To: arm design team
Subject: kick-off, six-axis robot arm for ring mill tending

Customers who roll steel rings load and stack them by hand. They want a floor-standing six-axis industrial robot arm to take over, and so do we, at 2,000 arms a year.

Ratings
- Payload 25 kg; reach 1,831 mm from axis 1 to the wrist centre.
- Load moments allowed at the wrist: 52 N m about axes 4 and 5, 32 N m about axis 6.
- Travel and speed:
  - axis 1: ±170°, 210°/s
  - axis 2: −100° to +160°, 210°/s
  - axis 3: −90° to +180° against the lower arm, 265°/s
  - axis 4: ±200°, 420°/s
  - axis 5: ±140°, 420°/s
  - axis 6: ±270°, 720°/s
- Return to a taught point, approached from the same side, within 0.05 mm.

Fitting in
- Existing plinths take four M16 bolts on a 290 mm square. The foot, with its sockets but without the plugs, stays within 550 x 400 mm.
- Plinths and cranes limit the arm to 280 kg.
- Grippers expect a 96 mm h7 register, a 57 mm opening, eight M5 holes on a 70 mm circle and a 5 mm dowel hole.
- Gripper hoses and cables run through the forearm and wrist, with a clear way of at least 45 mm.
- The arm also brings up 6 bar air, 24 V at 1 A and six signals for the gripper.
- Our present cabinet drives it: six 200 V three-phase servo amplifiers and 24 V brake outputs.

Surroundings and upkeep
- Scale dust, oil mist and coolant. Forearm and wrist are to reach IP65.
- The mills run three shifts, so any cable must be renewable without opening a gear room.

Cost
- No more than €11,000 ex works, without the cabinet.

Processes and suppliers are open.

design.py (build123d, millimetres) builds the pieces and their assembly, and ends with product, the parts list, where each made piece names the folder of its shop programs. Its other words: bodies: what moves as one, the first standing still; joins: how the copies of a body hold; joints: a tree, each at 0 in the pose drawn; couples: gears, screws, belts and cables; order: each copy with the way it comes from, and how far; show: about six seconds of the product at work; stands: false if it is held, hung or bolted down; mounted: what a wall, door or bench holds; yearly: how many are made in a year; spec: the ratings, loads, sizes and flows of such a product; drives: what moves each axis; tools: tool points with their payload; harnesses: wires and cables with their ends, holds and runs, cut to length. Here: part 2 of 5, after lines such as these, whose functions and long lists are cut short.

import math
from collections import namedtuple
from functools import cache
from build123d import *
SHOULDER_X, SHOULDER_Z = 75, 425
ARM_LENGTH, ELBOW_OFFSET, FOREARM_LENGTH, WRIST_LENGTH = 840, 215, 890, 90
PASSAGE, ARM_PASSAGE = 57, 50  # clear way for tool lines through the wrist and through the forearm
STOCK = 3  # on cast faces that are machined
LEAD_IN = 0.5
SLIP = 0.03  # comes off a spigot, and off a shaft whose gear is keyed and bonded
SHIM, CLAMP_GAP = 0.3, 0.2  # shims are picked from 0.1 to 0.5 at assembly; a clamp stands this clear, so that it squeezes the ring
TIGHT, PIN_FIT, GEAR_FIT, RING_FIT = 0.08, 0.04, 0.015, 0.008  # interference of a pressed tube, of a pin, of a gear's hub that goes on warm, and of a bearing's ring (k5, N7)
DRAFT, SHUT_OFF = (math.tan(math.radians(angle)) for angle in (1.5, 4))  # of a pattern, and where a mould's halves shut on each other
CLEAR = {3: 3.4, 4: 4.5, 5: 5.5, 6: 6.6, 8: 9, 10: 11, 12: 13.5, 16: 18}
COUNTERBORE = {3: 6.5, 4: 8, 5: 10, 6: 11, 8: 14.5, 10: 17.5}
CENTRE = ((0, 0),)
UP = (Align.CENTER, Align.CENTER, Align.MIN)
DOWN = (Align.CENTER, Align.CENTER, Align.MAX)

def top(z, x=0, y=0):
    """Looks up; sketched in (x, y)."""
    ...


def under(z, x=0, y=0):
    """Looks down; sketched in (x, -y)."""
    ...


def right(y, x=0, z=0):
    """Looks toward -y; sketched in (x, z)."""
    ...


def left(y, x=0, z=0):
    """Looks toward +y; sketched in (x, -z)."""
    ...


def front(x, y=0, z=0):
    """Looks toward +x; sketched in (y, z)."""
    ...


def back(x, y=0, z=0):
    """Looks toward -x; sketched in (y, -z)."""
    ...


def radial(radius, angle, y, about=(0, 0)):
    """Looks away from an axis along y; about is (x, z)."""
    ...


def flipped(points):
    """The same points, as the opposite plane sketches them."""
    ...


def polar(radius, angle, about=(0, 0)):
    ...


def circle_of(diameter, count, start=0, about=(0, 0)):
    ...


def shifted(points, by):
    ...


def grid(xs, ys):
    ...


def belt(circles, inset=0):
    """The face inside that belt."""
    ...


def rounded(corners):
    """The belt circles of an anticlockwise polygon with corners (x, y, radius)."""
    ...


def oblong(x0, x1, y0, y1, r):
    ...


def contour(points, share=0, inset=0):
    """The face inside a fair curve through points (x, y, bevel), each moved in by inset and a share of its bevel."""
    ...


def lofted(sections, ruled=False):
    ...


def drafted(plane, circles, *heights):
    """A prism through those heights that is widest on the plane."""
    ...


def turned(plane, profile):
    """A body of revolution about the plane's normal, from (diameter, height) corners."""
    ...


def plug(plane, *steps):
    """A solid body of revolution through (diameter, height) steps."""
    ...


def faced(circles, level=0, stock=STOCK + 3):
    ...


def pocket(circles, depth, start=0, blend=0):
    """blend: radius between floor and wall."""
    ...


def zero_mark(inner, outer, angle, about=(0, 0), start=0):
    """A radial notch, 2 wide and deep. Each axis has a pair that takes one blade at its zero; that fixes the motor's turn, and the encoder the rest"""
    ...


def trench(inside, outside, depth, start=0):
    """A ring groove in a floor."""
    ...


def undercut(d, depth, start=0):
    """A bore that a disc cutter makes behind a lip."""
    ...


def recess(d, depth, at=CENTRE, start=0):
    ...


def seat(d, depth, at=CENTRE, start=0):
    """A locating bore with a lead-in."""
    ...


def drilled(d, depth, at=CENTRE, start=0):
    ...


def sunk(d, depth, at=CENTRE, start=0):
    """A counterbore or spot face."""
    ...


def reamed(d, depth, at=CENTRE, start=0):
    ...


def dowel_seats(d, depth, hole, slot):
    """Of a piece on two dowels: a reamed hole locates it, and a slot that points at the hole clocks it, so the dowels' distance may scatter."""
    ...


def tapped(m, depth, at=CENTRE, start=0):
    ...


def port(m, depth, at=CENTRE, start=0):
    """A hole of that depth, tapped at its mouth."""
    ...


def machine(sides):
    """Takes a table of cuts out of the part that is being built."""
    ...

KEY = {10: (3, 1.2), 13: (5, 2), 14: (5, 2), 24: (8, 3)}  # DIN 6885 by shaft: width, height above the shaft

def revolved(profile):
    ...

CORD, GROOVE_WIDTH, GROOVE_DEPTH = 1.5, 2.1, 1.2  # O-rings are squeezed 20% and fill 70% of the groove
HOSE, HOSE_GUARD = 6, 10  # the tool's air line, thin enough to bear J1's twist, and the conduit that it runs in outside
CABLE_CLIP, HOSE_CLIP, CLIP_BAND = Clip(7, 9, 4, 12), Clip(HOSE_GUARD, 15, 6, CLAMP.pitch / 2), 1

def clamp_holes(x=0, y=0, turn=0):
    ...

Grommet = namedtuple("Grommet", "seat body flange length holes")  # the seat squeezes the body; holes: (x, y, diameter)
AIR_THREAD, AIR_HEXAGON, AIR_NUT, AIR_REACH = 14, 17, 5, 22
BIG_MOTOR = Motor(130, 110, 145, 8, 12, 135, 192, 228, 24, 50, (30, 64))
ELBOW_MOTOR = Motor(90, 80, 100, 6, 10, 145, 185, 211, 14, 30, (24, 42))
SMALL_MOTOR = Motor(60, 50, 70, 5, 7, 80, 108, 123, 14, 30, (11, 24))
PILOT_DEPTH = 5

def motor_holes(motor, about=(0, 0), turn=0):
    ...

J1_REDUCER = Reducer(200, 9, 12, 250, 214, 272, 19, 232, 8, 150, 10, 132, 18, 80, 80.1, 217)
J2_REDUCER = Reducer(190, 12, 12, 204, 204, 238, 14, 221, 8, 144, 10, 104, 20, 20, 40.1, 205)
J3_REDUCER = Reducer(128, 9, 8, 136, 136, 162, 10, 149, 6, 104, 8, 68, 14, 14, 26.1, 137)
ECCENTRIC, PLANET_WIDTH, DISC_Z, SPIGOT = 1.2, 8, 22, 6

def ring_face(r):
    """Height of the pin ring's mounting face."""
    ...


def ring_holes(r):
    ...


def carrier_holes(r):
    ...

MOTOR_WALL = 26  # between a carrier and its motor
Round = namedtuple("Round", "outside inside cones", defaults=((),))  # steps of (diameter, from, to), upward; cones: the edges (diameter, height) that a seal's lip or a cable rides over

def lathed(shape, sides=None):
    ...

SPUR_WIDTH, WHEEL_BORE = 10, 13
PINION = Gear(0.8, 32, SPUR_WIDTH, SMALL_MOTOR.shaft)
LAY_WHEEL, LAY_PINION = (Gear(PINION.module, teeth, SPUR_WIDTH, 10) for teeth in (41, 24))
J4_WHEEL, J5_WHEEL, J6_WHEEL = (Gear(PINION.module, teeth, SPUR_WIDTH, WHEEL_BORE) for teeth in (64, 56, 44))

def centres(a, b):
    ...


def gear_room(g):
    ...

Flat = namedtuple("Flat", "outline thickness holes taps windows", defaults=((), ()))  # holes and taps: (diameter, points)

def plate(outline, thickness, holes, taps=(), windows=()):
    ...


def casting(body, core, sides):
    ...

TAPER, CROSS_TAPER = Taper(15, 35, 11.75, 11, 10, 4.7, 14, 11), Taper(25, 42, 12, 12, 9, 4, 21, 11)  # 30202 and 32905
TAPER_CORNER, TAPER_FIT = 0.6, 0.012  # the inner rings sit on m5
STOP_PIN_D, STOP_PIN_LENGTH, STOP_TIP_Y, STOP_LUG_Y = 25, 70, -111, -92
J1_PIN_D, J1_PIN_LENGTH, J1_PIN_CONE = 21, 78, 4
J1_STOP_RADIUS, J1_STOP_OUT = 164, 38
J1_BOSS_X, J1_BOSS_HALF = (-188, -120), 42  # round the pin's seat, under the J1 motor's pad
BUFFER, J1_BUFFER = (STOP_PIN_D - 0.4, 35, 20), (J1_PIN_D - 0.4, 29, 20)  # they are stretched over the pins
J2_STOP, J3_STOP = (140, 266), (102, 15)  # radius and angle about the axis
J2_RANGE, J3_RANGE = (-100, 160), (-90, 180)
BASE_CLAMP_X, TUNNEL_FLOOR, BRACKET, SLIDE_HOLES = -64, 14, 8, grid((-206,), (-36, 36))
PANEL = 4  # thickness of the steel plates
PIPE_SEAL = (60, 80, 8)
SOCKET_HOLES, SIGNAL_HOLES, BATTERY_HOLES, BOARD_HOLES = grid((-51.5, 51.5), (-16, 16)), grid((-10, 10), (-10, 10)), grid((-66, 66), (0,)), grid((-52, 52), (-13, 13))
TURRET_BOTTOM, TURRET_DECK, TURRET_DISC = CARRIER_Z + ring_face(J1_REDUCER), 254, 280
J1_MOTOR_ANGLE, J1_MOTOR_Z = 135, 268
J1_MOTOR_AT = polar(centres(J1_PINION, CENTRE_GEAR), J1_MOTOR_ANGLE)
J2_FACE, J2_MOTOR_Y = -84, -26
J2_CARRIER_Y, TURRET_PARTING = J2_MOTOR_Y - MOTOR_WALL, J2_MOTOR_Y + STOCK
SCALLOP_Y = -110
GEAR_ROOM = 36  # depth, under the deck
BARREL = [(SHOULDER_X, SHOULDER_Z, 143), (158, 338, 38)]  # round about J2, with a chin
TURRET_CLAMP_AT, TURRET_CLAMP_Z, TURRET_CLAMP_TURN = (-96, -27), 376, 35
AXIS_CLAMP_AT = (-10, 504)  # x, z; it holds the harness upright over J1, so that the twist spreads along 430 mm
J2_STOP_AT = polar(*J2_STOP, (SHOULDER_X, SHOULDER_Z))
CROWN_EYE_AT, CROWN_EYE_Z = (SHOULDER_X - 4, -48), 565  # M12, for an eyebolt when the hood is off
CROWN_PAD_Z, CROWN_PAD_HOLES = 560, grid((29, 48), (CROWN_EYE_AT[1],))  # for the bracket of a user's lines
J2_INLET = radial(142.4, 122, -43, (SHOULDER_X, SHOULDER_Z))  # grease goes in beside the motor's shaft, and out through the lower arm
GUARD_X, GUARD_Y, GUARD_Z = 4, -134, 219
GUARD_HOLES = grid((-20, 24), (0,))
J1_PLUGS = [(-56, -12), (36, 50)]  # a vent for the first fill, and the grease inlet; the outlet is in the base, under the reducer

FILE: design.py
@cache
def turret_body():
    split, r = right(TURRET_PARTING), TURRET_DISC / 2
    disc = [(0, 0, r), (21 - r, TURRET_PARTING, 22), (0, 0, r), (r - 21, TURRET_PARTING, 22)]
    pad = rounded([(-186, TURRET_PARTING, 20), (-184, -36, 10), (-160, -48, 10), (-100, -62, 10), (-20, -62, 10), (12, TURRET_PARTING, 10), (6, 104, 20), (-66, 176, 20), (-104, 174, 20), (-176, 104, 20)])
    with BuildPart() as body:
        add(lofted([top(z) * belt(disc, inset) for z, inset in ((190, 0), (TURRET_DECK - 12, 0), (TURRET_DECK - 4, 4), (TURRET_DECK + 3, 16))], ruled=True))
        add(drafted(split, oblong(-200, 200, TURRET_BOTTOM - 5.9, TURRET_DECK, 8), -180, 0, 180), mode=Mode.INTERSECT)
        # pad of the J1 motor, with the pinion's well and the stop pin's boss under it, and the cable clamp's boss on it
        add(Solid.extrude(top(180) * belt(pad), (0, 0, 110)) & drafted(split, oblong(-220, 60, 234, J1_MOTOR_Z + 8, 8), -210, 0, 210))
        add(lofted([right(y) * belt(oblong(x0, -44, z, 250, 9)) for y, x0, z in ((TURRET_PARTING, -130, 199.5), (104, -122, 202.8), (124, -100, 203.4))], ruled=True))
        add(drafted(split, oblong(*J1_BOSS_X, TURRET_BOTTOM - 5, 247, 6), TURRET_PARTING - J1_BOSS_HALF, 0, TURRET_PARTING + J1_BOSS_HALF))
        add(drafted(split, oblong(TURRET_CLAMP_AT[0] - 16, TURRET_CLAMP_AT[0] + 16, 260, TURRET_CLAMP_Z + STOCK + 1, 4), -23, 0, 33))
        # the neck flows from the disc into the shoulder barrel
        neck = rounded([(-40, 236, 26), (138, 236, 26), (142, 272, 26), (200, 318, 26), (150, 400, 26), (-40, 400, 26), (-12, 290, 26)])
        add(lofted([right(y) * belt(neck, inset) for y, inset in ((84, 22), (50, 6), (TURRET_PARTING, 0), (J2_FACE + 14, 3), (J2_FACE + 2, 12))], ruled=True))
        add(lofted([right(y) * belt(BARREL, inset) for y, inset in ((100, 8), (48, 3), (TURRET_PARTING, 0), (J2_FACE + 10, 1.5), (J2_FACE + 3, 4), (J2_FACE - STOCK, 11))], ruled=True))
        add(drafted(split, oblong(20, 60, 535, CROWN_PAD_Z + 2, 4), 0, 35))
        # a scallop in the deck lets the lower arm swing back until its buffer is flat
        scallop = rounded([(-130, 190, 4), (-66, 190, 2), (-64, 208, 3), (-14, 233, 30), (48, 234, 30), (78, 262, 4), (-130, 262, 4)])
        add(lofted([right(y) * belt(scallop, inset) for y, inset in ((SCALLOP_Y, 0.8), (-r - 4, 0))]), mode=Mode.SUBTRACT)
        # boss of the J2 stop, and the rib under it
        add(plug(right(J2_FACE, *J2_STOP_AT), (54, -14), (46, STOCK - 0.5)))
        add(drafted(right(J2_FACE + 14), [(J2_STOP_AT[0] - 2, TURRET_DECK - 1, 11.5), (J2_STOP_AT[0] - 7, TURRET_DECK - 12, 13)], 0, 36))
        add(plug(right(J2_CARRIER_Y, SHOULDER_X, SHOULDER_Z), (182, STOCK), (198, 10), (202, 40)), mode=Mode.SUBTRACT)
        # the bowl round the J2 motor is open to the back, and its rim falls to the left
        add(lofted([right(y) * belt([(SHOULDER_X, SHOULDER_Z, 124), (148, 344, 26)], inset) for y, inset in ((TURRET_PARTING, 0), (110, -3))]), mode=Mode.SUBTRACT)
        add(lofted([right(y) * belt(oblong(-71, 50, J1_MOTOR_Z + 9, 600, 10), inset) for y, inset in ((TURRET_PARTING, 0), (110, -3))]), mode=Mode.SUBTRACT)
        extrude(front(30) * Face(Wire.make_polygon([(TURRET_PARTING, 600), (TURRET_PARTING, 446), (22, 362), (78, 322), (120, 310), (120, 600)])), 220, dir=(1, 0, 0), mode=Mode.SUBTRACT)
    return body.part


@cache
def turret_core():
    """The gear room and its print."""
    room = plug(top(TURRET_BOTTOM), (190, -20), (190, GEAR_ROOM - 8), (180, GEAR_ROOM - STOCK), (62, GEAR_ROOM - STOCK), (56, GEAR_ROOM), (54, GEAR_ROOM + 8))
    return room + (drafted(right(TURRET_PARTING), oblong(-100, 100, 150, TURRET_BOTTOM + 8, 5), -120, 0, 76) - turret_body())


TURRET_CUTS = {
    "underside": (under(TURRET_BOTTOM), [
        faced(oblong(-215, 175, -175, 175, 30), stock=9),
        seat(J1_REDUCER.spigot, SPIGOT),
        recess(198, GEAR_ROOM - SPIGOT, start=-SPIGOT),
        seat(PIPE_SEAL[1], PIPE_SEAL[2], start=-GEAR_ROOM),
        recess(64, 40, start=-GEAR_ROOM - PIPE_SEAL[2]),
        tapped(8, 18, [polar(math.hypot(*p), math.degrees(math.atan2(p[1], p[0])) - J1_MOTOR_ANGLE) for p in ring_holes(J1_REDUCER)]),
        tapped(8, 38, flipped(J1_PLUGS), -GEAR_ROOM),
        seat(STOP_PIN_D, J1_PIN_LENGTH - J1_STOP_OUT, [(-J1_STOP_RADIUS, 0)]),
        zero_mark(132, 141, 0)]),
    "top": (top(J1_MOTOR_Z), [
        pocket(rounded([(-200, 1, 11), (-30, 1, 11), (18, 50, 11), (18, 200, 11), (-200, 200, 11)]), 10, 10),
        seat(BIG_MOTOR.pilot, PILOT_DEPTH + 1, [J1_MOTOR_AT]),
        recess(61, 48, [J1_MOTOR_AT], -PILOT_DEPTH - 1),
        tapped(8, 16, motor_holes(BIG_MOTOR, J1_MOTOR_AT, 45)),
        sunk(32, 5, [CROWN_EYE_AT], CROWN_EYE_Z + 5 - J1_MOTOR_Z),
        tapped(12, 22, [CROWN_EYE_AT], CROWN_EYE_Z - J1_MOTOR_Z),
        sunk(10, 8, CROWN_PAD_HOLES, CROWN_PAD_Z + 8 - J1_MOTOR_Z),
        tapped(5, 10, CROWN_PAD_HOLES, CROWN_PAD_Z - J1_MOTOR_Z),
        tapped(6, 16, clamp_holes(*TURRET_CLAMP_AT, TURRET_CLAMP_TURN), TURRET_CLAMP_Z - J1_MOTOR_Z)]),
    "right": (right(J2_FACE, SHOULDER_X, SHOULDER_Z), [
        recess(J2_REDUCER.flange + 6, 5, start=5),
        recess(J2_REDUCER.body + 4, J2_CARRIER_Y - J2_FACE - 4),
        seat(J2_REDUCER.carrier, 4, start=J2_FACE - J2_CARRIER_Y + 4),
        sunk(34, STOCK + 1, [polar(*J2_STOP)], STOCK + 1),
        seat(STOP_PIN_D, STOP_TIP_Y + STOP_PIN_LENGTH - J2_FACE, [polar(*J2_STOP)]),
        zero_mark(123, 134, 0, start=STOCK),
        pocket([(TURRET_CLAMP_AT[0] - SHOULDER_X + x, TURRET_CLAMP_Z - SHOULDER_Z + 11, 11) for x in (-18, 18)], 60, J2_FACE - TURRET_CLAMP_AT[1] + 31),
        pocket(oblong(-130, -20, -232, -172, 11), 8, J2_FACE - GUARD_Y + 8),
        tapped(5, 9, shifted(GUARD_HOLES, (GUARD_X - SHOULDER_X, GUARD_Z - SHOULDER_Z)), J2_FACE - GUARD_Y)]),
    "left": (left(J2_MOTOR_Y, SHOULDER_X, SHOULDER_Z), [
        recess(206, 6, start=6),
        pocket([(AXIS_CLAMP_AT[0] - SHOULDER_X + x, SHOULDER_Z - AXIS_CLAMP_AT[1] + y, r) for x, y, r in oblong(-30, 30, -20, 20, 11)], 6, 6),
        tapped(6, 16, clamp_holes(AXIS_CLAMP_AT[0] - SHOULDER_X, SHOULDER_Z - AXIS_CLAMP_AT[1], 90)),
        seat(BIG_MOTOR.pilot, PILOT_DEPTH + 1),
        recess(46, MOTOR_WALL - PILOT_DEPTH, start=-PILOT_DEPTH - 1),
        drilled(CLEAR[10], MOTOR_WALL + 1, carrier_holes(J2_REDUCER)),
        sunk(COUNTERBORE[10], 11, carrier_holes(J2_REDUCER)),
        tapped(8, 16, motor_holes(BIG_MOTOR))]),
}
TURRET_PORTS = {"J2 inlet": (J2_INLET, [port(12, 122, start=1)])}


def make_turret():
    return casting(turret_body(), turret_core(), TURRET_CUTS | TURRET_PORTS | HOOD_TAPS)


CHAFE_STRIP = Flat(oblong(-32, 36, -8, 8, 5), 6, [(CLEAR[5], GUARD_HOLES)])
STRIP_SEAT = 2.8  # the screws' heads lie below the rubbing face
CHAFE_CUTS = {"face": (top(CHAFE_STRIP.thickness), [sunk(COUNTERBORE[5], CHAFE_STRIP.thickness - STRIP_SEAT, GUARD_HOLES)])}


def make_chafe_strip():
    with BuildPart() as strip:
        add(plate(*CHAFE_STRIP))
        machine(CHAFE_CUTS)
    return strip.part


HOOD_WALL, HOOD_SKIRT = 3, 150  # up to this y the rim leans for the mould's shut-off
HOOD_ROWS = [(-82, 148.3, 43), (100, 144, 39), (142, 139, 36.5), (176, 129, 33), (199, 115, 24), (212, 98, 11)]  # y, radius about J2, radius of the corners
HOOD_SCREWS = [(81, 0, -64), (68, 0, -64), (-5, 0, -32), (-17.4, -22, -2)]  # angle about J2, distance along the tangent, y
HOOD_BUSH, HOOD_FLANGES = 7, (2.5, 1)  # flanged bushes, pressed into the hood from inside, stand it off the turret and take the screws' force


def hood_screw_plane(angle, along, y):
    """Where a screw's head bears on the hood."""
    (y0, r0, _), (y1, r1, _) = HOOD_ROWS[:2]
    x, z = polar(along, angle + 90, polar(r0 + (r1 - r0) * (y - y0) / (y1 - y0), angle, (SHOULDER_X, SHOULDER_Z)))
    return Plane((x, y, z), z_dir=(polar(1, angle)[0], (r0 - r1) / (y1 - y0), polar(1, angle)[1]))


def hood_gap(y):
    """From under that head to the turret."""
    return hood_screw_plane(0, 0, y).origin.X - SHOULDER_X - BARREL[0][2] + max(0.029 * (TURRET_PARTING - y), 0.042 * (y - TURRET_PARTING))


HOOD_TAPS = {f"hood {k}": (hood_screw_plane(*s).offset(0.5 - hood_gap(s[2])), [tapped(5, 10)]) for k, s in enumerate(HOOD_SCREWS)}
HOOD_HOLES = {f"screw {k}": (hood_screw_plane(*s), [drilled(HOOD_BUSH, 9, start=0.5)]) for k, s in enumerate(HOOD_SCREWS)}


@cache
def hood_body(wall=0):
    rows = [(y - wall * (y > 190) * (y - 180) / 32 - wall * (y < -80), r, c) for y, r, c in HOOD_ROWS]
    sections = [right(y) * belt([(SHOULDER_X, SHOULDER_Z, r), (-120, 508, c), (-120, 330, c), (*BARREL[1][:2], c)], wall) for y, r, c in rows]
    return lofted(sections[:2]) + lofted(sections[1:])


def hood_window(y, lean=SHUT_OFF):
    """The open underside and back, in the section at that y."""
    corners = [(-280, 250, 5), (204, 250, 5), (124, 362, 30), (-62, 362, 30), (-166, 512, 10), (-280, 512, 5)]
    return right(y) * belt(rounded(corners), (y - HOOD_SKIRT) * lean)


@cache
def hood_trim():
    """What is open of the hood: the slanted seam on the turret, the underside and the back."""
    seam = [(260, 312, 5), (HOOD_SKIRT, 312, 60), (35, 312 + (HOOD_SKIRT - 35) * SHUT_OFF, 60), (-40, 388, 90), (-76, 520, 90), (-76, 620, 5)]
    with BuildPart() as trim:
        extrude(front(-260) * belt(rounded([(-140, 240, 5), (260, 240, 5), *seam, (-140, 620, 5)])), 520)
        add(lofted([hood_window(260, 0), hood_window(HOOD_SKIRT), hood_window(0)], ruled=True))
        extrude(top(300) * belt(rounded([(-260, -130, 5), (30, -130, 5), (-40, 10, 60), (-260, 70, 5)])), 320)
    return trim.part


def make_hood():
    with BuildPart() as hood:
        add(hood_body())
        add(hood_body(HOOD_WALL), mode=Mode.SUBTRACT)
        add(hood_trim(), mode=Mode.SUBTRACT)
        machine(HOOD_HOLES)
    return hood.part


def make_hood_bush(flange):
    """Its end, where the screw's head bears, is on z = 0."""
    shank, neck = HOOD_BUSH + TIGHT, -HOOD_WALL - 0.1
    return revolved([(CLEAR[5], 0), (CLEAR[5], neck - flange), (10, neck - flange), (10, neck), (shank, neck), (shank, -LEAD_IN), (HOOD_BUSH - 0.1, 0)])


# ================================================================ lower arm, about J2
ARM_FACE = J2_CARRIER_Y - ring_face(J2_REDUCER)
ARM_INNER, ARM_PARTING, ARM_OUTER, ARM_WALL = -114, -128, -210, 12
ARM_OUTLINE = [  # x, z, and how far the outer face stands in from there
    (0, -122, 34), (62, -105, 32), (106, -60, 30), (122, 0, 30), (107, 59, 30), (70, 112, 28), (24, 182, 26), (-15, 280, 24), (-38, 400, 24), (-38, 520, 24),
    (-17, 635, 24), (24, 735, 24), (70, 796, 24), (83, 846, 26), (65, 892, 28), (20, 921, 30), (-34, 917, 32), (-80, 874, 36), (-130, 785, 44), (-171, 673, 52),
    (-197, 543, 56), (-205, 420, 58), (-196, 284, 58), (-172, 156, 58), (-140, 40, 54), (-110, -53, 46), (-62, -105, 38)]
ARM_CROWN = [(ARM_PARTING, 0), (-146, 0.03), (-163, 0.07), (-179, 0.2), (-192, 0.42), (-203, 0.7), (ARM_OUTER, 1)]  # y, share of the bevel
CORE_HOLES, CORE_HOLE, TOP_HOLE_AT, TOP_HOLE = [(-42, 150), (-84, 257), (-114, 431), (-108, 609)], 52, (-5, ARM_LENGTH + 16), 36
ARM_CLAMPS = [(-165, 96, 105), (-167, 716, 71)]  # x, z and heading of the two cable brackets on the back
ARM_STEP, ARM_STEP_Z = 8, 570  # the outer face steps in under the elbow's cable loop
LUG_Y, BRACE_AT = -150, (-14, -88)  # the hole is for a transport brace
LUG_HOLES, BRACKET_REACH = grid((-34, -6), (0,)), 31


def bracket_plane(x, z, heading):
    """x runs up along the arm, y away from it."""
    return Plane((x, LUG_Y, z), (polar(1, heading)[0], 0, polar(1, heading)[1]), (0, -1, 0))


ARM_LUGS = [(polar(along, heading, (x, z)), heading) for x, z, heading in ARM_CLAMPS for along, _ in LUG_HOLES]
SPARE_LUGS = [(polar(along, heading, (x, z)), heading) for x, z, heading in ARM_CLAMPS[1:] for along in (-60, 28)]  # for a user's lines


def stop_lugs(stop, swing, r, about):
    """Two lugs of radius r, one degree beyond the places that the buffer reaches."""
    radius, angle = stop
    clear = 1 + 2 * math.degrees(math.asin((BUFFER[1] / 2 + r) / 2 / radius))
    return [[(*polar(radius, angle + end + side * (clear + more), about), r) for more in (0, 10)] for end, side in zip(swing, (-1, 1))]


J2_LUGS, J3_LUGS = stop_lugs(J2_STOP, J2_RANGE, 13, (0, 0)), stop_lugs(J3_STOP, J3_RANGE, 12, (0, ARM_LENGTH))


def arm_step(wall=0):
    y, z = ARM_OUTER + wall, ARM_STEP_Z - wall / 4
    return Solid.extrude(front(-300) * belt(rounded([(y - ARM_STEP, z - 26, 1), (y + ARM_STEP, z + 26, 40), (y + ARM_STEP, 1000, 1), (y - ARM_STEP, 1000, 1)])), (500, 0, 0))


@cache
def arm_body():
    with BuildPart() as body:
        add(lofted([right(y) * contour(ARM_OUTLINE, share) for y, share in ARM_CROWN]))
        add(lofted([right(y) * contour(ARM_OUTLINE, 0, inset) for y, inset in ((ARM_PARTING, 0), (ARM_INNER - 3, 0.6), (ARM_INNER, 2))], ruled=True))
        add(arm_step(), mode=Mode.SUBTRACT)
        add(plug(left(0), (J2_REDUCER.flange, ARM_INNER - 2), (J2_REDUCER.flange - 1, ARM_FACE + STOCK)))
        add(plug(left(0, 0, ARM_LENGTH), (J3_REDUCER.flange - 1, ARM_INNER - 2), (J3_REDUCER.flange - 2, ARM_FACE + STOCK)))
        for lug in J2_LUGS + J3_LUGS:
            add(drafted(right(ARM_INNER - 2), lug, ARM_INNER - 2 - STOP_LUG_Y, 0))
        add(drafted(right(ARM_OUTER + 20), [(*BRACE_AT, 13), (50, -70, 10)], 0, 19.5))  # the brace's land
        for at, heading in ARM_LUGS + SPARE_LUGS:
            add(drafted(right(ARM_PARTING), [(*at, 9), (*polar(14, heading - 90, at), 12)], -4, 0, ARM_PARTING - LUG_Y + 2))
    return body.part


@cache
def arm_core():
    levels = [(ARM_INNER - ARM_WALL, 0), (-143, 0.03), (-159, 0.08), (-173, 0.2), (-184, 0.4), (-193, 0.65), (ARM_OUTER + ARM_WALL, 0.9)]
    with BuildPart() as core:
        add(lofted([right(y) * contour(ARM_OUTLINE, share, ARM_WALL) for y, share in levels]))
        add(arm_step(ARM_WALL), mode=Mode.SUBTRACT)
        # leaves a thick floor under each reducer
        for z, d in ((0, 250), (ARM_LENGTH, 180)):
            add(plug(left(0, 0, z), (d, ARM_FACE - 28), (d + 30, ARM_FACE - 10)), mode=Mode.SUBTRACT)
        for x, z in CORE_HOLES:
            add(plug(left(ARM_INNER, x, z), (CORE_HOLE + 2, -30), (CORE_HOLE - 2, 30)))
        add(plug(right(ARM_OUTER + ARM_STEP, *TOP_HOLE_AT), (TOP_HOLE, -24), (TOP_HOLE, -5), (TOP_HOLE + 9, -0.5), (TOP_HOLE + 6, 30)))
    return core.part


def reducer_seat(r, at, bolt_room):
    return [seat(r.spigot, SPIGOT, [at]), recess(r.carrier + 7, 9, [at], -SPIGOT), sunk(20, bolt_room, [at], -SPIGOT - 9), tapped(r.ring_screw, 2 * r.ring_screw + 2, shifted(ring_holes(r), at))]


def lug_faces(lugs, toward_its_twin):
    return [pocket([(*polar(toward_its_twin * along, heading, polar(3, heading + 90, at)), 11) for along in (0, 10)], 5, 5) for at, heading in lugs]


ARM_CUTS = {
    "inner": (left(ARM_FACE), [
        recess(250, 5, start=5), *reducer_seat(J2_REDUCER, (0, 0), 7.5), zero_mark(114, 121, 0),
        recess(174, 5, [(0, -ARM_LENGTH)], 5), *reducer_seat(J3_REDUCER, (0, -ARM_LENGTH), 4.5), zero_mark(76, 82, -90, (0, -ARM_LENGTH))]),
    "lower lugs": (right(LUG_Y), lug_faces(ARM_LUGS[::2], 1)),
    "upper lugs": (right(LUG_Y), [*lug_faces(ARM_LUGS[1::2], -1), sunk(20, 4, [BRACE_AT], LUG_Y - ARM_OUTER), tapped(8, 14, [BRACE_AT], LUG_Y - ARM_OUTER - 4)]),
    "lugs": (right(LUG_Y - 2), [tapped(6, ARM_PARTING - LUG_Y + 8, [at for at, _ in ARM_LUGS + SPARE_LUGS])]),
}
OUTLET_Y = ARM_FACE - 10.5
ARM_OUTLETS = [radial(121.5, -45, OUTLET_Y), radial(82.5, 45, OUTLET_Y, (0, ARM_LENGTH))]
ARM_PORTS = {f"J{k + 2} outlet": (plane, [port(8, depth, start=2)]) for k, (plane, depth) in enumerate(zip(ARM_OUTLETS, (27, 19)))}


def make_lower_arm():
    return casting(arm_body(), arm_core(), ARM_CUTS | ARM_PORTS)


CABLE_BRACKET = Flat([(-34, 0, 7), (-6, 0, 7), (9, 10, 6), (9, 51, 6), (-9, 51, 6)], BRACKET, [(CLEAR[6], LUG_HOLES)], [(6, clamp_holes(0, BRACKET_REACH))])


def make_cable_bracket():
    return plate(*CABLE_BRACKET)


# ================================================================ hypoid and mitre pairs
J4_CROWN, WRIST_CROWN, HYPOID_OFFSET, HYPOID_PINION = (102, 128), (92, 124), 28, 14  # the teeth lie between these diameters
CROWN_GAP = HYPOID_PINION / 2 + 0.3  # from a pinion's axis to its crown wheel
HYPOID_RATIO = 20  # 3 and 60 teeth of normal module 1.4
SPUR_AT, NUT_AT, BEARING_AT = 15, 26, 31  # along a pinion shaft, from its motor's flange
WHEEL_KEY = (5, 5, 8)  # DIN 6885 B; it goes in after the bearings and their nut
WHEEL_KEY_SEAT = WHEEL_BORE / 2 + KEY[WHEEL_BORE][1] - WHEEL_KEY[1]
MITRE, MITRE_FACE = 84, 6.5
# One shim lies on each side of the J4, J5 and J6 bearings' outer rings: their split sets the mesh, their sum the clamping
HOUSING_SHIMS = [(128, 139.8), (130, 135.8), (90, 95.8)]


@cache
def make_hypoid_pinion(collar, centre, crown):
    """Along z; collar: where the inner bearing ends; centre: abreast of the crown wheel's axis."""
    toe, heel = (centre - math.sqrt((d / 2) ** 2 - HYPOID_OFFSET**2) for d in crown)
    hub, bore, tight = WHEEL_BORE + GEAR_FIT, TAPER.bore, TAPER.bore + TAPER_FIT
    with BuildPart() as pinion:
        add(plug(Plane.XY, (WHEEL_BORE - 1, SPUR_AT), (hub, SPUR_AT + LEAD_IN), (hub, SPUR_AT + SPUR_WIDTH), (bore, SPUR_AT + SPUR_WIDTH),
                 *((d, BEARING_AT + z) for d, z in ((bore, 0), (tight, 0), (tight, TAPER.inner), (bore, TAPER.inner))), (bore, collar - TAPER.inner), (tight, collar - TAPER.inner),
                 (tight, collar + SHIM), (20, collar + SHIM), (20, collar + 3), (18, collar + 4), (13, heel - 1), (HYPOID_PINION, heel), (HYPOID_PINION - 2, toe)))
        with BuildSketch(front(WHEEL_KEY_SEAT, 0, SPUR_AT)):
            SlotCenterToCenter(2 * WHEEL_KEY[2], WHEEL_KEY[0], rotation=90)
        extrude(amount=WHEEL_KEY[1], mode=Mode.SUBTRACT)
    return pinion.part


@cache
def make_wheel_key():
    """In its pinion shaft's frame."""
    width, height, length = WHEEL_KEY
    with BuildPart() as key:
        with BuildSketch(top(SPUR_AT, WHEEL_KEY_SEAT + height / 2)):
            Rectangle(height, width)
        extrude(amount=length)
        chamfer(key.edges().filter_by(Axis.Z), 0.3)
    return key.part


def crown_teeth(crown, face, way):
    """The toothed rim, from its inside outward; way: the side it looks to."""
    return [(crown[0] - 2, face - way * 2), (crown[0], face), (crown[1], face)]


def mitre_teeth():
    """From the toe to the back, along the wheel's own axis."""
    heel, toe = MITRE / 2, MITRE / 2 - MITRE_FACE
    return [(2 * toe - 4, toe + 2.2), (2 * toe, toe + 0.2), (MITRE, heel + 0.2), (MITRE + 2, heel + 2.5), (MITRE + 2, heel + 7)]


# ================================================================ elbow, about J3
DRUM_BACK, DRUM_FRONT, J3_FACE, J3_COVER_Y = 90, 236, -89, 30
J3_CARRIER_Y = ARM_FACE + ring_face(J3_REDUCER)
J3_MOTOR_Y = J3_CARRIER_Y + MOTOR_WALL
DRUM_ROWS = [(DRUM_BACK - 7, 110, -26, 52), (120, 111, -6, 50), (152, 108, 26, 50), (184, 101, 66, 50), (212, 94, 108, 50), (DRUM_FRONT + 7, 86, 166, 50)]  # x, drum radius, height and radius of the keel
HUB, HUB_TOP, ELBOW_WALL = [(0, 0, 90), (66, -18, 58), (112, 58, 26)], 94, 12
J4_TILT, J4_PAD = 40, 80  # the J4 motor points left and down, from a flat this far off the axis
J4_SIDE = Plane((0, *polar(J4_PAD, -J4_TILT, (0, ELBOW_OFFSET))), (1, 0, 0), (0, *polar(1, -J4_TILT)))
J4_PINION_AT = (173, HYPOID_OFFSET)
J4_MOTOR_ANGLE = 233
J4_MOTOR_AT = polar(centres(PINION, J4_WHEEL), J4_MOTOR_ANGLE, J4_PINION_AT)
J4_BOX, J4_BOX_HEIGHT, J4_PLATE, J4_NOSE = rounded([(119.5, -34, 6), (202, -34, 12), (206, 59, 9), (119.5, 59, 8)]), 32, 9, (44, 13)
J4_BOX_HOLES, J4_DOWELS, CAP_POSTS = [(191, -22), (198, 51), (127, 51)], [(196, -5), (139, 52)], [(188, 10), (152, 44)]
J4_BEARING, J4_SEAL, WALL_SEAL = (100, 140, 16), (110, 130, 12), (85, 100, 9)
J4_BORE, J4_PILOT, WALL_SEAT, WALL_FLANGE = 76, 104, 132, (150, 4)  # the wrist's leads lie between this bore and the tool pipe
J4_BEARING_X, GREASE_WALL_X = DRUM_FRONT - 3 - J4_BEARING[2], 143
J4_RING_HOLES, J4_BOLTS, REAR_PLATE_HOLES, WALL_HOLES = circle_of(150, 12, 15), circle_of(90, 16, 11.25), circle_of(184, 6), circle_of(142, 4, 45 - J4_TILT)
J3_STOP_AT, ELBOW_CLAMP_Z, ELBOW_CLAMP_X = polar(*J3_STOP), 72, 230
J3_WASHER, J3_SCREW_SEAT = (8.4, 15, 1.6), 10.6  # hardened washers spread the carrier screws' force on the aluminium
J3_INLET = radial(88.5, 214, -49)

DRUM_PAD, DRUM_PAD_HOLES = ELBOW_OFFSET + 113, grid((104, 148), (-18, 18))
HUB_FACE_HOLES = grid((-26, 59), (74,)) + grid((92,), (0, -27))
CUP_POSTS, FLANK_HOLES, FLANK_Y = grid((-66,), (-24, 24)), [(157, 42), (170, 59)], -66
# The hollow holds the wrist's plugs, so it is sealed: a grommet where harness and air hose enter, an O-ring under the rear plate, and one round the tool pipe
ENTRY_GROMMET, ENTRY = Grommet(40, 43.2, 48, 14, [(0, -5, 11), (0, 10, HOSE)]), left(62, 122, 6)
REAR_O_RING = (156, 2 * CORD)
COVER_WALL, COVER_BLEND, CUP_POST, CAP_POST = 2.5, 2, 170, 125
COVER_SLEEVE = (6.2, 8, COVER_WALL)  # takes the screw's force off the plastic


def drum(inset=0):
    return lofted([front(x) * belt([(0, ELBOW_OFFSET, r), (0, z, keel)], inset) for x, r, z, keel in DRUM_ROWS])


@cache
def elbow_body():
    split = right(0)
    with BuildPart() as body:
        add(drum())
        add(drafted(split, oblong(DRUM_BACK - 5.5, DRUM_FRONT + 5, -120, 360, 8), -120, 0, 120), mode=Mode.INTERSECT)
        add(lofted([right(y) * belt(HUB, inset) for y, inset in ((J3_COVER_Y + STOCK, 1), (0, 0), (J3_FACE + 6, 2.4), (J3_FACE - STOCK, 6))], ruled=True))
        # equipment pads on the drum, the hub and the flank, and the bosses of the cable clamp and the cables' entry
        add(drafted(split, rounded([(DRUM_BACK - 3, DRUM_PAD - 50, 3), (DRUM_FRONT + 3, DRUM_PAD - 50, 3), (DRUM_FRONT + 3, DRUM_PAD - 24, 3), (164, DRUM_PAD, 12), (DRUM_BACK - 3, DRUM_PAD, 3)]), -30, 0, 30))
        add(drafted(split, oblong(-44, 100, 40, HUB_TOP + 1, 8), -26, 0, 74))
        add(drafted(split, [(*at, 11) for at in FLANK_HOLES], 0, 2 - FLANK_Y))
        add(drafted(split, oblong(170, ELBOW_CLAMP_X + STOCK, ELBOW_CLAMP_Z - 26, ELBOW_CLAMP_Z + 40, 4), -16, 0, 16))
        add(plug(ENTRY, (58, -40), (54, STOCK)))
        # wells for the J4 gearbox and the J3 reducer
        add(lofted([Pos(0, y) * (J4_SIDE.offset(STOCK + 1) * belt(oblong(108, 200, -4, 54, 12), -y / 20)) for y in (0, 90)]), mode=Mode.SUBTRACT)
        add(plug(right(J3_FACE), (116, J3_FACE - J3_CARRIER_Y + STOCK), (122, J3_FACE - J3_CARRIER_Y + 7), (132, 5)), mode=Mode.SUBTRACT)
    return body.part


@cache
def elbow_core():
    axis = front(0, 0, ELBOW_OFFSET)
    with BuildPart() as core:
        # keel and hub are hollow between the walls round J3 and J4
        add(drum(ELBOW_WALL) & Solid.extrude(right(120) * belt(oblong(DRUM_BACK + 13, 204, -80, 172, 8)), (0, -240, 0)))
        extrude(right(J3_COVER_Y - 14) * belt(HUB, ELBOW_WALL + 2), J3_COVER_Y - J3_FACE - 26)
        add([plug(right(0), (172, -60), (172, 100)), plug(axis, (164, 134), (164, 240)), plug(right(0, *J3_STOP_AT), (42, 35), (50, 100))], mode=Mode.SUBTRACT)
        add(turned(axis, [(0, DRUM_BACK + 12), (180, DRUM_BACK + 12), (196, DRUM_BACK + 19), (196, 129), (192, 156), (182, 180), (166, 180), (166, 135), (0, 135)]))
        extrude(J4_SIDE.offset(-18) * belt(oblong(120, 260, -48, 71, 6)), 120, mode=Mode.SUBTRACT)
        extrude(J4_SIDE.offset(-9) * belt(oblong(60, 260, -47, 70, 6)), 120, mode=Mode.SUBTRACT)
        add(plug(axis, (6, 40), (140, 52), (140, 110), (125, 112), (125, 205), (118, 206), (118, 274), (6, 284)))
        # the cables' entry on the left, and the well of the J3 motor
        add(plug(ENTRY, (ENTRY_GROMMET.seat - 3, -50), (ENTRY_GROMMET.seat - 7, 26)))
        add(plug(left(0), (108, J3_MOTOR_Y + STOCK), (118, J3_MOTOR_Y + 9), (118, 0), (114, 70)))
    return core.part


WALL_DEPTH = GREASE_WALL_X + WALL_FLANGE[1] - DRUM_BACK
ELBOW_CUTS = {
    "right": (right(J3_FACE), [
        pocket(rounded([(-104, -104, 40), (156, -104, 40), (156, 100, 20), (-104, 100, 40)]), 5, 5),
        recess(J3_REDUCER.body + 4, J3_CARRIER_Y - J3_FACE - 4),
        seat(J3_REDUCER.carrier, 4, start=J3_FACE - J3_CARRIER_Y + 4),
        seat(STOP_PIN_D, STOP_TIP_Y + STOP_PIN_LENGTH - J3_FACE, [J3_STOP_AT]),
        zero_mark(78, 88, 90),
        tapped(5, 7, HUB_FACE_HOLES),
        pocket([(*at, 12) for at in FLANK_HOLES], 4, J3_FACE - FLANK_Y + 4),
        tapped(6, 12, FLANK_HOLES, J3_FACE - FLANK_Y)]),
    "left": (left(J3_COVER_Y), [
        pocket(oblong(-104, 83, -104, 104, 12), 5, 5),
        recess(60, 5, [(ENTRY.origin.X, -ENTRY.origin.Z)], ENTRY.origin.Y + 5 - J3_COVER_Y),
        seat(ENTRY_GROMMET.seat, 32, [(ENTRY.origin.X, -ENTRY.origin.Z)], ENTRY.origin.Y - J3_COVER_Y),
        recess(122, J3_COVER_Y - J3_MOTOR_Y),
        seat(ELBOW_MOTOR.pilot, PILOT_DEPTH + 1, start=J3_MOTOR_Y - J3_COVER_Y),
        recess(32, MOTOR_WALL - PILOT_DEPTH, start=J3_MOTOR_Y - J3_COVER_Y - PILOT_DEPTH - 1),
        drilled(CLEAR[8], MOTOR_WALL + 1, carrier_holes(J3_REDUCER), J3_MOTOR_Y - J3_COVER_Y),
        sunk(J3_WASHER[1] + 0.5, J3_SCREW_SEAT, carrier_holes(J3_REDUCER), J3_MOTOR_Y - J3_COVER_Y),
        tapped(6, 12, motor_holes(ELBOW_MOTOR), J3_MOTOR_Y - J3_COVER_Y),
        tapped(6, 12, CUP_POSTS)]),
    "front": (front(DRUM_FRONT, 0, ELBOW_OFFSET), [
        faced(oblong(-120, 120, -140, 120, 30), stock=7),
        pocket(oblong(-28, 28, ELBOW_CLAMP_Z - ELBOW_OFFSET - 38, ELBOW_CLAMP_Z - ELBOW_OFFSET + 28, 11), DRUM_FRONT - ELBOW_CLAMP_X),
        seat(J4_BEARING[1], DRUM_FRONT - J4_BEARING_X + SHIM),
        recess(126, 13, start=J4_BEARING_X - DRUM_FRONT),
        tapped(4, 10, J4_RING_HOLES),
        tapped(6, 16, clamp_holes(0, ELBOW_CLAMP_Z - ELBOW_OFFSET), ELBOW_CLAMP_X - DRUM_FRONT)]),
    "back": (back(DRUM_BACK, 0, ELBOW_OFFSET), [
        recess(228, 7, start=7),
        trench(REAR_O_RING[0], REAR_O_RING[0] + 4 * GROOVE_WIDTH, 2 * GROOVE_DEPTH),
        recess(J4_CROWN[1] + 3, J4_BEARING_X - DRUM_BACK - 26, start=-18),
        recess(WALL_FLANGE[0] + 1, WALL_DEPTH),
        seat(WALL_SEAT + 2 * GROOVE_DEPTH, GROOVE_WIDTH, start=-WALL_DEPTH),
        recess(WALL_SEAT + 0.1, 10 - GROOVE_WIDTH, start=-WALL_DEPTH - GROOVE_WIDTH),
        tapped(4, 10, flipped(WALL_HOLES), -WALL_DEPTH),
        tapped(4, 9, REAR_PLATE_HOLES)]),
    "J4 pad": (J4_SIDE, [
        pocket(rounded([(100, -38, 11), (206, -38, 14), (210, 62, 11), (100, 62, 11)]), 84, 84),
        seat(J4_NOSE[0], J4_NOSE[1] + 1, [J4_PINION_AT]),
        recess(28, 20, [J4_PINION_AT], -J4_NOSE[1] - 1),
        tapped(5, 11, J4_BOX_HOLES)]),
}
ELBOW_TAPS = {"hub pad": (top(HUB_TOP + 1), [tapped(6, 12, grid((-28, 64), (-58, 12)))]), "drum pad": (top(DRUM_PAD), [tapped(6, 9, DRUM_PAD_HOLES)]), "J3 inlet": (J3_INLET, [port(8, 75, start=1)])}


def make_elbow():
    return casting(elbow_body(), elbow_core(), ELBOW_CUTS | ELBOW_TAPS)


def blended(body, above, wall):
    """Rounds the edges round a cover's end; the outside takes one wall more than the inside."""
    return body.fillet(COVER_BLEND + COVER_WALL - wall, body.edges().filter_by(lambda edge: edge.center().Z > above and abs((edge % 0.5).Z) < 0.01))


def j3_cover_body(wall=0):
    """An eight-sided cup."""
    def section(z, x0, x1, half, corner, r):
        corners = [(x0 + corner, -half), (x1 - corner, -half), (x1, corner - half), (x1, half - corner), (x1 - corner, half), (x0 + corner, half), (x0, half - corner), (x0, corner - half)]
        return top(z) * belt(rounded([(x, y, r) for x, y in corners]), wall)

    cup = lofted([section(-wall, -87, 78, 82, 44, 34), section(116, -83, 64, 76, 38, 26), section(165 - wall / 2, -81, 34, 68, 31, 16), section(CUP_POST + COVER_WALL - wall, -76, 25, 61, 27, 12)], ruled=True)
    return blended(cup, CUP_POST - 10, wall)


def j3_cover_trim():
    """The notch for the motor's cables."""
    return Solid.extrude(front(30) * belt(rounded([(-60, -10, 2), (-22, -10, 2), (-26, 54, 12), (-56, 54, 12)])), (70, 0, 0))


def j4_cover_body(wall=0):
    """A faceted six-sided cap."""
    rows = [(-20 - wall, [(84, -28), (112, -70), (204, -58), (230, 12), (214, 84), (90, 86)]),
            (64, [(88, -22), (114, -60), (198, -50), (222, 12), (210, 74), (94, 76)]),
            (J4_BOX_HEIGHT + J4_PLATE + CAP_POST + COVER_WALL - wall, [(96, -19), (118, -48), (178, -44), (199, 8), (184, 54), (101, 56)])]
    return blended(lofted([top(z) * belt(rounded([(x, y, 8) for x, y in corners]), wall) for z, corners in rows], ruled=True), CAP_POST, wall)


def j4_cover_trim():
    """Its rim follows the drum, and has a notch for the motor's cables."""
    notch = Solid.extrude(right(110) * belt(rounded([(104, 20, 2), (136, 20, 2), (132, 102, 10), (108, 102, 10)])), (0, -55, 0))
    return J4_SIDE.location.inverse() * drum(-1.5) + notch


def cover_holes(body, points):
    return [plug(top(body().bounding_box().max.Z, x, y), (8.3, -COVER_WALL - 0.01), (8.5, 0.01)) for x, y in points]


def moulded_cover(body, trim, points):
    with BuildPart() as cover:
        add(body())
        add(body(COVER_WALL), mode=Mode.SUBTRACT)
        add([trim, *cover_holes(body, points)], mode=Mode.SUBTRACT)
    return cover.part


def make_j3_cover():
    return moulded_cover(j3_cover_body, j3_cover_trim(), CUP_POSTS)


def make_j4_cover():
    return moulded_cover(j4_cover_body, j4_cover_trim(), CAP_POSTS)


AIR_OUT_AT, TOOL_OUT_AT = (-56, -16), (60, 0)  # air and signals for the gripper
BUSH_HOLES = circle_of(78, 4, 45)
TOOL_PIPE_D, PIPE_PLAY, BUSH_SEAT = ARM_PASSAGE + 3, 0.5, 61
PIPE_BUSH = Round([(88, -6, 0), (BUSH_SEAT - 0.4, 0, 8)], [(ARM_PASSAGE, -6, -PIPE_PLAY), (TOOL_PIPE_D + 0.4, -PIPE_PLAY, 8)])  # the tool pipe's rear end runs in it, and its lip keeps the pipe in
PIPE_BUSH_CUTS = {"back": (under(-6), [drilled(CLEAR[4], 7, BUSH_HOLES)])}
BUSH_O_RING_Z, RUNNING_GROOVE = 4.5, 1.25  # the pipe turns in this greased O-ring, which is squeezed less than the one that grips its front end
BUSH_GROOVE = undercut(TOOL_PIPE_D + 2 * RUNNING_GROOVE, 2, BUSH_O_RING_Z + 1)
REAR_PLATE = Flat([(0, 0, 104)], PANEL, [(BUSH_SEAT, CENTRE), (AIR_THREAD + 1, [AIR_OUT_AT]), (14, [TOOL_OUT_AT]), (CLEAR[4], REAR_PLATE_HOLES)], [(4, BUSH_HOLES), (3, shifted(SIGNAL_HOLES, TOOL_OUT_AT))])


def make_pipe_bush():
    return lathed(PIPE_BUSH, PIPE_BUSH_CUTS | {"bore": (top(0), [BUSH_GROOVE])})


def make_rear_plate():
    return plate(*REAR_PLATE)


FORE_START = 258
J4_RING = Round([(J4_BEARING[1] - SLIP, SHIM - 3, 0), (160, 0, 21)], [(124, SHIM - 3, 7), (J4_SEAL[1], 7, 21)])
J4_RING_CUTS = {"front": (top(21), [drilled(CLEAR[4], 22, J4_RING_HOLES), sunk(7.5, 4.5, J4_RING_HOLES), zero_mark(74, 81, 90)])}
GUARD_SEAT = J4_BORE + 4
J4_SHAFT = Round([(J4_BEARING[0], CLAMP_GAP - 22, 0), (J4_SEAL[0], 0, 24), (J4_PILOT - SLIP, 24, 28)], [(GUARD_SEAT, CLAMP_GAP - 22, 20), (J4_BORE, 20, 28)], [(J4_SEAL[0], 24)])  # from the bearing's front
J4_SHAFT_CUTS = {"front": (top(28), [drilled(CLEAR[5], 51, J4_BOLTS)])}
GUARD_TUBE = Round([(WALL_SEAL[0], 0, 18), (GUARD_SEAT + TIGHT, 18, 114)], [(J4_BORE, 0, 114)], [(WALL_SEAL[0], 0)])  # pressed home on the shaft's shoulder
GREASE_WALL = Round([(WALL_FLANGE[0], 0, WALL_FLANGE[1]), (WALL_SEAT - SLIP, WALL_FLANGE[1], 12)], [(WALL_SEAL[1], 0, WALL_SEAL[2]), (90, WALL_SEAL[2], 12)])
J4_LINER = Round([(82, -5, 0), (J4_BORE + TIGHT, 0, 142)], [(J4_BORE - 3, -5, 142)], [(J4_BORE - 3, -5)])  # keeps the wrist's leads off the steel
# Two clips on the holder's edge aim the leads along J4, into the middle of the 10 mm gap between liner and tool pipe, on the side where the forearm has room for them to wind both ways
DRUM_CLIP_ANGLE, CLIP_POST, HOLDER_EDGE, HOLDER_HOLES, CLIP_HOLES = 330, 12, 36.5, grid((56,), (-14, 14)), grid((-17, 17), (0,))
LEAD_HOLDER = Flat(oblong(HOLDER_EDGE, 63, -23, 23, 2), BRACKET, [])
HOLDER_CUTS = {"face": (top(BRACKET), [drilled(CLEAR[4], BRACKET + 1, HOLDER_HOLES)]), "edge": (back(HOLDER_EDGE, 0, BRACKET / 2), [tapped(4, 8, CLIP_HOLES)])}
CLIP_POSTS = [polar(y, DRUM_CLIP_ANGLE + 90, polar(x, DRUM_CLIP_ANGLE)) for x, y in HOLDER_HOLES]
J4_PLUGS = circle_of(116, 2, 110)  # grease goes in and out here
GREASE_WALL_CUTS = {"back": (under(0), [tapped(4, 7, flipped(CLIP_POSTS)), tapped(6, 14, J4_PLUGS), drilled(CLEAR[4], 5, flipped(WALL_HOLES))])}


def make_j4_ring():
    return lathed(J4_RING, J4_RING_CUTS)


def make_j4_shaft():
    return lathed(J4_SHAFT, J4_SHAFT_CUTS)


def make_guard_tube():
    return lathed(GUARD_TUBE)


def make_j4_liner():
    return lathed(J4_LINER)


def make_lead_holder():
    with BuildPart() as holder:
        add(plate(*LEAD_HOLDER))
        machine(HOLDER_CUTS)
    return holder.part


def make_grease_wall():
    return lathed(GREASE_WALL, GREASE_WALL_CUTS)


J4_BOLT_X = 198


def make_j4_crown():
    face, bore, hub = J4_PINION_AT[0] + CROWN_GAP, GUARD_SEAT + 0.6, J4_BEARING[0] + 14
    with BuildPart() as crown:
        add(revolved([*crown_teeth(J4_CROWN, face, -1), (J4_CROWN[1], face + 10), (hub, face + 16), (hub, J4_BEARING_X), (J4_BEARING[0] + SLIP, J4_BEARING_X), (J4_BEARING[0] + SLIP, J4_BEARING_X - 6),
                      (bore, J4_BEARING_X - 6), (bore, J4_BOLT_X), (J4_CROWN[0] - 2, J4_BOLT_X)]))
        with Locations(top(J4_BOLT_X)), Locations(*J4_BOLTS):
            Cylinder(CLEAR[5] / 2, 20, align=UP, mode=Mode.SUBTRACT)
    return crown.part


J4_FLANGE = J4_BOX_HEIGHT + J4_PLATE  # the motor's flange, above the pad
J4_DATUM = J4_BOX_HEIGHT + SPUR_AT - 1  # where the pinion shaft's sizes start
J4_COLLAR, J4_ROOM = J4_DATUM + J4_NOSE[1], J4_BOX_HEIGHT + BEARING_AT - J4_DATUM
J4_BOX_CUTS = {
    "top": (top(J4_BOX_HEIGHT), [
        recess(gear_room(J4_WHEEL), J4_ROOM, [J4_PINION_AT]),
        recess(gear_room(PINION), SMALL_MOTOR.reach - J4_PLATE + 2, [J4_MOTOR_AT]),
        seat(TAPER.outside, TAPER.width, [J4_PINION_AT], -J4_ROOM),
        sunk(30, 6, [J4_PINION_AT], -J4_ROOM - TAPER.width),
        drilled(CLEAR[5], J4_BOX_HEIGHT + 1, J4_BOX_HOLES),
        drilled(CLEAR[5], 1.5, motor_holes(SMALL_MOTOR, J4_MOTOR_AT)[1:]),  # room for the tips of the motor's screws
        reamed(5, 6, J4_DOWELS)]),
    "nose": (under(-J4_NOSE[1]), [seat(TAPER.outside, TAPER.width, flipped([J4_PINION_AT]))]),
}
J4_PLATE_CUTS = {
    "top": (top(J4_PLATE), [
        seat(SMALL_MOTOR.pilot, PILOT_DEPTH + 1, [J4_MOTOR_AT]),
        recess(gear_room(PINION), J4_PLATE - PILOT_DEPTH, [J4_MOTOR_AT], -PILOT_DEPTH - 1),
        drilled(CLEAR[5], J4_PLATE + 1, J4_BOX_HOLES),
        *dowel_seats(5, J4_PLATE + 1, *J4_DOWELS),
        tapped(5, J4_PLATE + 2, motor_holes(SMALL_MOTOR, J4_MOTOR_AT)),
        tapped(6, J4_PLATE + 2, CAP_POSTS)]),
}


def make_j4_gear_housing():
    with BuildPart() as housing:
        extrude(belt(J4_BOX), J4_BOX_HEIGHT)
        with Locations(J4_PINION_AT):
            Cylinder((J4_NOSE[0] - SLIP) / 2, J4_NOSE[1], align=DOWN)
        machine(J4_BOX_CUTS)
    return housing.part


def make_j4_motor_plate():
    with BuildPart() as piece:
        extrude(belt(J4_BOX), J4_PLATE)
        machine(J4_PLATE_CUTS)
    return piece.part


# ================================================================ forearm, along J4 from abreast of J3
TUBE_END, FORE_WALL, FORE_END, FORE_SIDE, BAY_FLOOR = 602, 646, 660, -80, -37
FORE_ROWS = [(FORE_START + 4, 72, 72, 66), (330, 68, 71, 62), (420, 60, 70, 54), (520, 52, 68, 48), (FORE_WALL + 2, 42, 65, 40)]  # x, left side, half height, corner radius
CASE_SIDE, CASE_INNER, CASE_PARTING, CASE_OUTER, CASE_HALF, CASE_STEP = -33, -60, -72, -120, 63, 704
# Beyond the tube's end the neck alone carries the wrist, so its floor and flanges swell on the inside
NECK_FACE, NECK_FLOOR, NECK_ROOM, NECK_RAMP, NECK_BLEND = -29.5, -42, (-42, 45), (545, 588), 1.5
GUSSET_X, GUSSET_Y, GUSSET_Z, GUSSET_BLEND, BAY_HALF = 626, -99, 53, 3, 59  # under the side cover each flange rises in a gusset, which backs the end wall up to its corner screw
SIDE_COVER_HOLES = [(x, side * z) for x, z in ((290, 60), (385, 60), (500, 59), (615, 57)) for side in (-1, 1)]
# The PTFE-coated tool pipe parts the user's lines from the robot's. An O-ring grips it in the tube's end, and it is drawn out backward to reach the wrist's leads
TOOL_PIPE_X, PIPE_SEAT, PIPE_O_RING_X, TUBE_FLOOR = DRUM_BACK - PANEL, (578, 598), 590, -31
TOOL_PIPE = (ARM_PASSAGE, TOOL_PIPE_D, PIPE_SEAT[1] - TOOL_PIPE_X)
PIPE_CONE, PIPE_CONE_ANGLE, PIPE_EDGE = 2.5, 15, 0.4  # the O-ring's lead-in, ISO 3601-2; at both ends, so that the pipe goes in either way
PIPE_CHAMFER = 0.2  # of the bore's ends
GROMMET, GROMMET_AT = Grommet(25, 26.8, 30, 10, [(0, y, CABLE_CLIP.bore) for y in (-5.5, 5.5)]), (506, -35)
# the wrist's drives, in (y, z)
J5_PINION_AT, J6_PINION_AT = (-89, HYPOID_OFFSET), (-94, -HYPOID_OFFSET)  # each pinion stays 5.3 from the other axis's crown; two addenda take 3.1
J6_MOTOR_ANGLE, LAY_ANGLE, J5_MOTOR_ANGLE = 46.5, 17, 246
J6_MOTOR_AT = polar(centres(PINION, J6_WHEEL), J6_MOTOR_ANGLE, J6_PINION_AT)
LAYSHAFT_AT = polar(centres(LAY_PINION, J5_WHEEL), LAY_ANGLE, J5_PINION_AT)
J5_MOTOR_AT = polar(centres(PINION, LAY_WHEEL), J5_MOTOR_ANGLE, LAYSHAFT_AT)
BLOCK_START, J5_MOTOR_X, BLOCK_END = 424, 446, 488  # far enough back for the J6 motor to be drawn out of its wall
LAY_BEARING, LAY_SEAL, LAY_WASHER = (10, 26, 8), (13, 22, 5), (10.1, 16, 1)  # the seals run on the hardened shank, whose ends keep a 6000's abutment inside their chamfers
BLOCK_HOLES, BLOCK_DOWELS = [(430, 51), (453, -46), (481, -46)], [(440, 51), (467, -46)]  # x, z; the dowels are pulled before the block slides back
CASE_REAR_HOLES, CASE_FRONT_HOLES, CASE_DOWELS = grid((-110,), (-5.5, 5.5)), grid((-40,), (-54, -42, 42, 54)), [(-66, -52), (-70, 55)]
CASE_CORNER_HOLES = grid((-108,), (-51.5, 51.5))


def forearm_section(x, side, half, r):
    edge = FORE_SIDE - STOCK
    return front(x) * belt(rounded([(edge, 2 - half, 3), (side - 2, -half - 1, r), (side + 2, 0, 40), (side - 2, half + 1, r), (edge, half - 2, 3), (edge - 2, 0, 40)]))


def end_wall():
    """As cast."""
    wall = [(CASE_OUTER + 1, -CASE_HALF, 12), (CASE_SIDE - 1, -CASE_HALF, 6), (CASE_SIDE + 1, 0, 40), (CASE_SIDE - 1, CASE_HALF, 6), (CASE_OUTER + 1, CASE_HALF, 12), (CASE_OUTER - 1, 0, 40)]
    return Solid.extrude(front(FORE_WALL - 10) * belt(rounded(wall)), (40, 0, 0)) & drafted(top(0), oblong(FORE_WALL - 4, FORE_END + 4, -140, 0, 4), -70, 0, 70)


def gussets():
    """As cast."""
    side = belt(rounded([(GUSSET_X - 4, FORE_SIDE + 4, 1), (GUSSET_X - 4, FORE_SIDE - 2, 1), (GUSSET_X + 5, FORE_SIDE - 4, 8), (FORE_WALL - 4, GUSSET_Y - 1, 2), (FORE_WALL + 4, GUSSET_Y - 1, 1), (FORE_WALL + 4, FORE_SIDE + 4, 1)]))
    return [Solid.extrude(top(z0) * side, (0, 0, z1 - z0)) for z0, z1 in ((-BAY_HALF, NECK_ROOM[0] + 1.5), (NECK_ROOM[1] - 1.5, BAY_HALF))]


@cache
def forearm_body():
    with BuildPart() as body:
        add(lofted([forearm_section(*row) for row in FORE_ROWS]))
        # the tube ends short of the wrist, so that tool lines can follow J5
        add(lofted([top(z) * belt(oblong(TUBE_END, 720, NECK_FACE, 120, 14), -abs(z) * DRAFT) for z in (-80, 0, 80)], ruled=True), mode=Mode.SUBTRACT)
        # the rear corners are swept in to the round of the J4 ring
        add(turned(front(FORE_START), [(146, 0), (146, 4), (210, 18), (260, 60), (260, 0)]), mode=Mode.SUBTRACT)
        add(plug(front(FORE_START), (145, -6), (150, 8), (132, 30)) & drafted(top(0), oblong(FORE_START - 4.5, 300, -90, 90, 4), -80, 0, 80))
        add(end_wall())
        add(gussets())
    return body.part


@cache
def forearm_core():
    with BuildPart() as core:
        # motor bay and its print, less the neck's floor, the screw bosses and the pad of the motor block
        (low, high), (start, end), wall = NECK_ROOM, NECK_RAMP, FORE_WALL - STOCK
        bay = [(284, -58, 10), (start, -55, 40), (end, low - 0.5, 40), (wall, low - 0.5, 10), (wall, high + 0.5, 10), (end, high + 0.5, 40), (start, 55, 40), (284, 58, 10)]
        extrude(right(BAY_FLOOR + 1) * belt(rounded(bay)), 54)
        extrude(top(-60) * belt(rounded([(start - 20, BAY_FLOOR + 3, 1), (end, NECK_FLOOR + 0.5, 40), (660, NECK_FLOOR + 0.5, 1), (660, -20, 1), (start - 20, -20, 1)])), 120, mode=Mode.SUBTRACT)
        for x, z in SIDE_COVER_HOLES[:-2]:
            add(plug(right(FORE_SIDE, x, z), (12, -16), (16, -12), (16, 12)), mode=Mode.SUBTRACT)
        extrude(right(BAY_FLOOR + 2) * belt(oblong(BLOCK_START - 2, BLOCK_END + 1, -53, 70, 4)), 4, mode=Mode.SUBTRACT)
        add(plug(right(BAY_FLOOR, *GROMMET_AT), (GROMMET.flange + 2, -2), (GROMMET.flange, 2)), mode=Mode.SUBTRACT)
        mouth = rounded([(280, -140, 8), (FORE_WALL + 2, -140, 2), (FORE_WALL + 2, FORE_SIDE - 2, 2), (280, FORE_SIDE - 2, 8)])
        add(drafted(top(0), mouth, -BAY_HALF, 0, BAY_HALF) - end_wall())
        add(gussets(), mode=Mode.SUBTRACT)
        # the passage, with a funnel that leads the tool pipe into its seat
        add(plug(front(0), (6, FORE_START - 45), (PASSAGE, FORE_START - 40), (PASSAGE, PIPE_SEAT[0] + 1), (TOOL_PIPE_D + 1, PIPE_SEAT[0] + 4),
                 (ARM_PASSAGE - 4, PIPE_SEAT[0] + 8), (ARM_PASSAGE - 4, 630), (6, 635)))
        rows = ((280, 60, 56, 44), (420, 50, 55, 39), (560, 39, 50, 33), (PIPE_SEAT[0] + 2, 37, 48, 32))
        add(lofted([front(x) * belt(oblong(TUBE_FLOOR, side, -half, half, r)) for x, side, half, r in rows], ruled=True))
    return core.part


BAY_DEPTH = BAY_FLOOR - FORE_SIDE
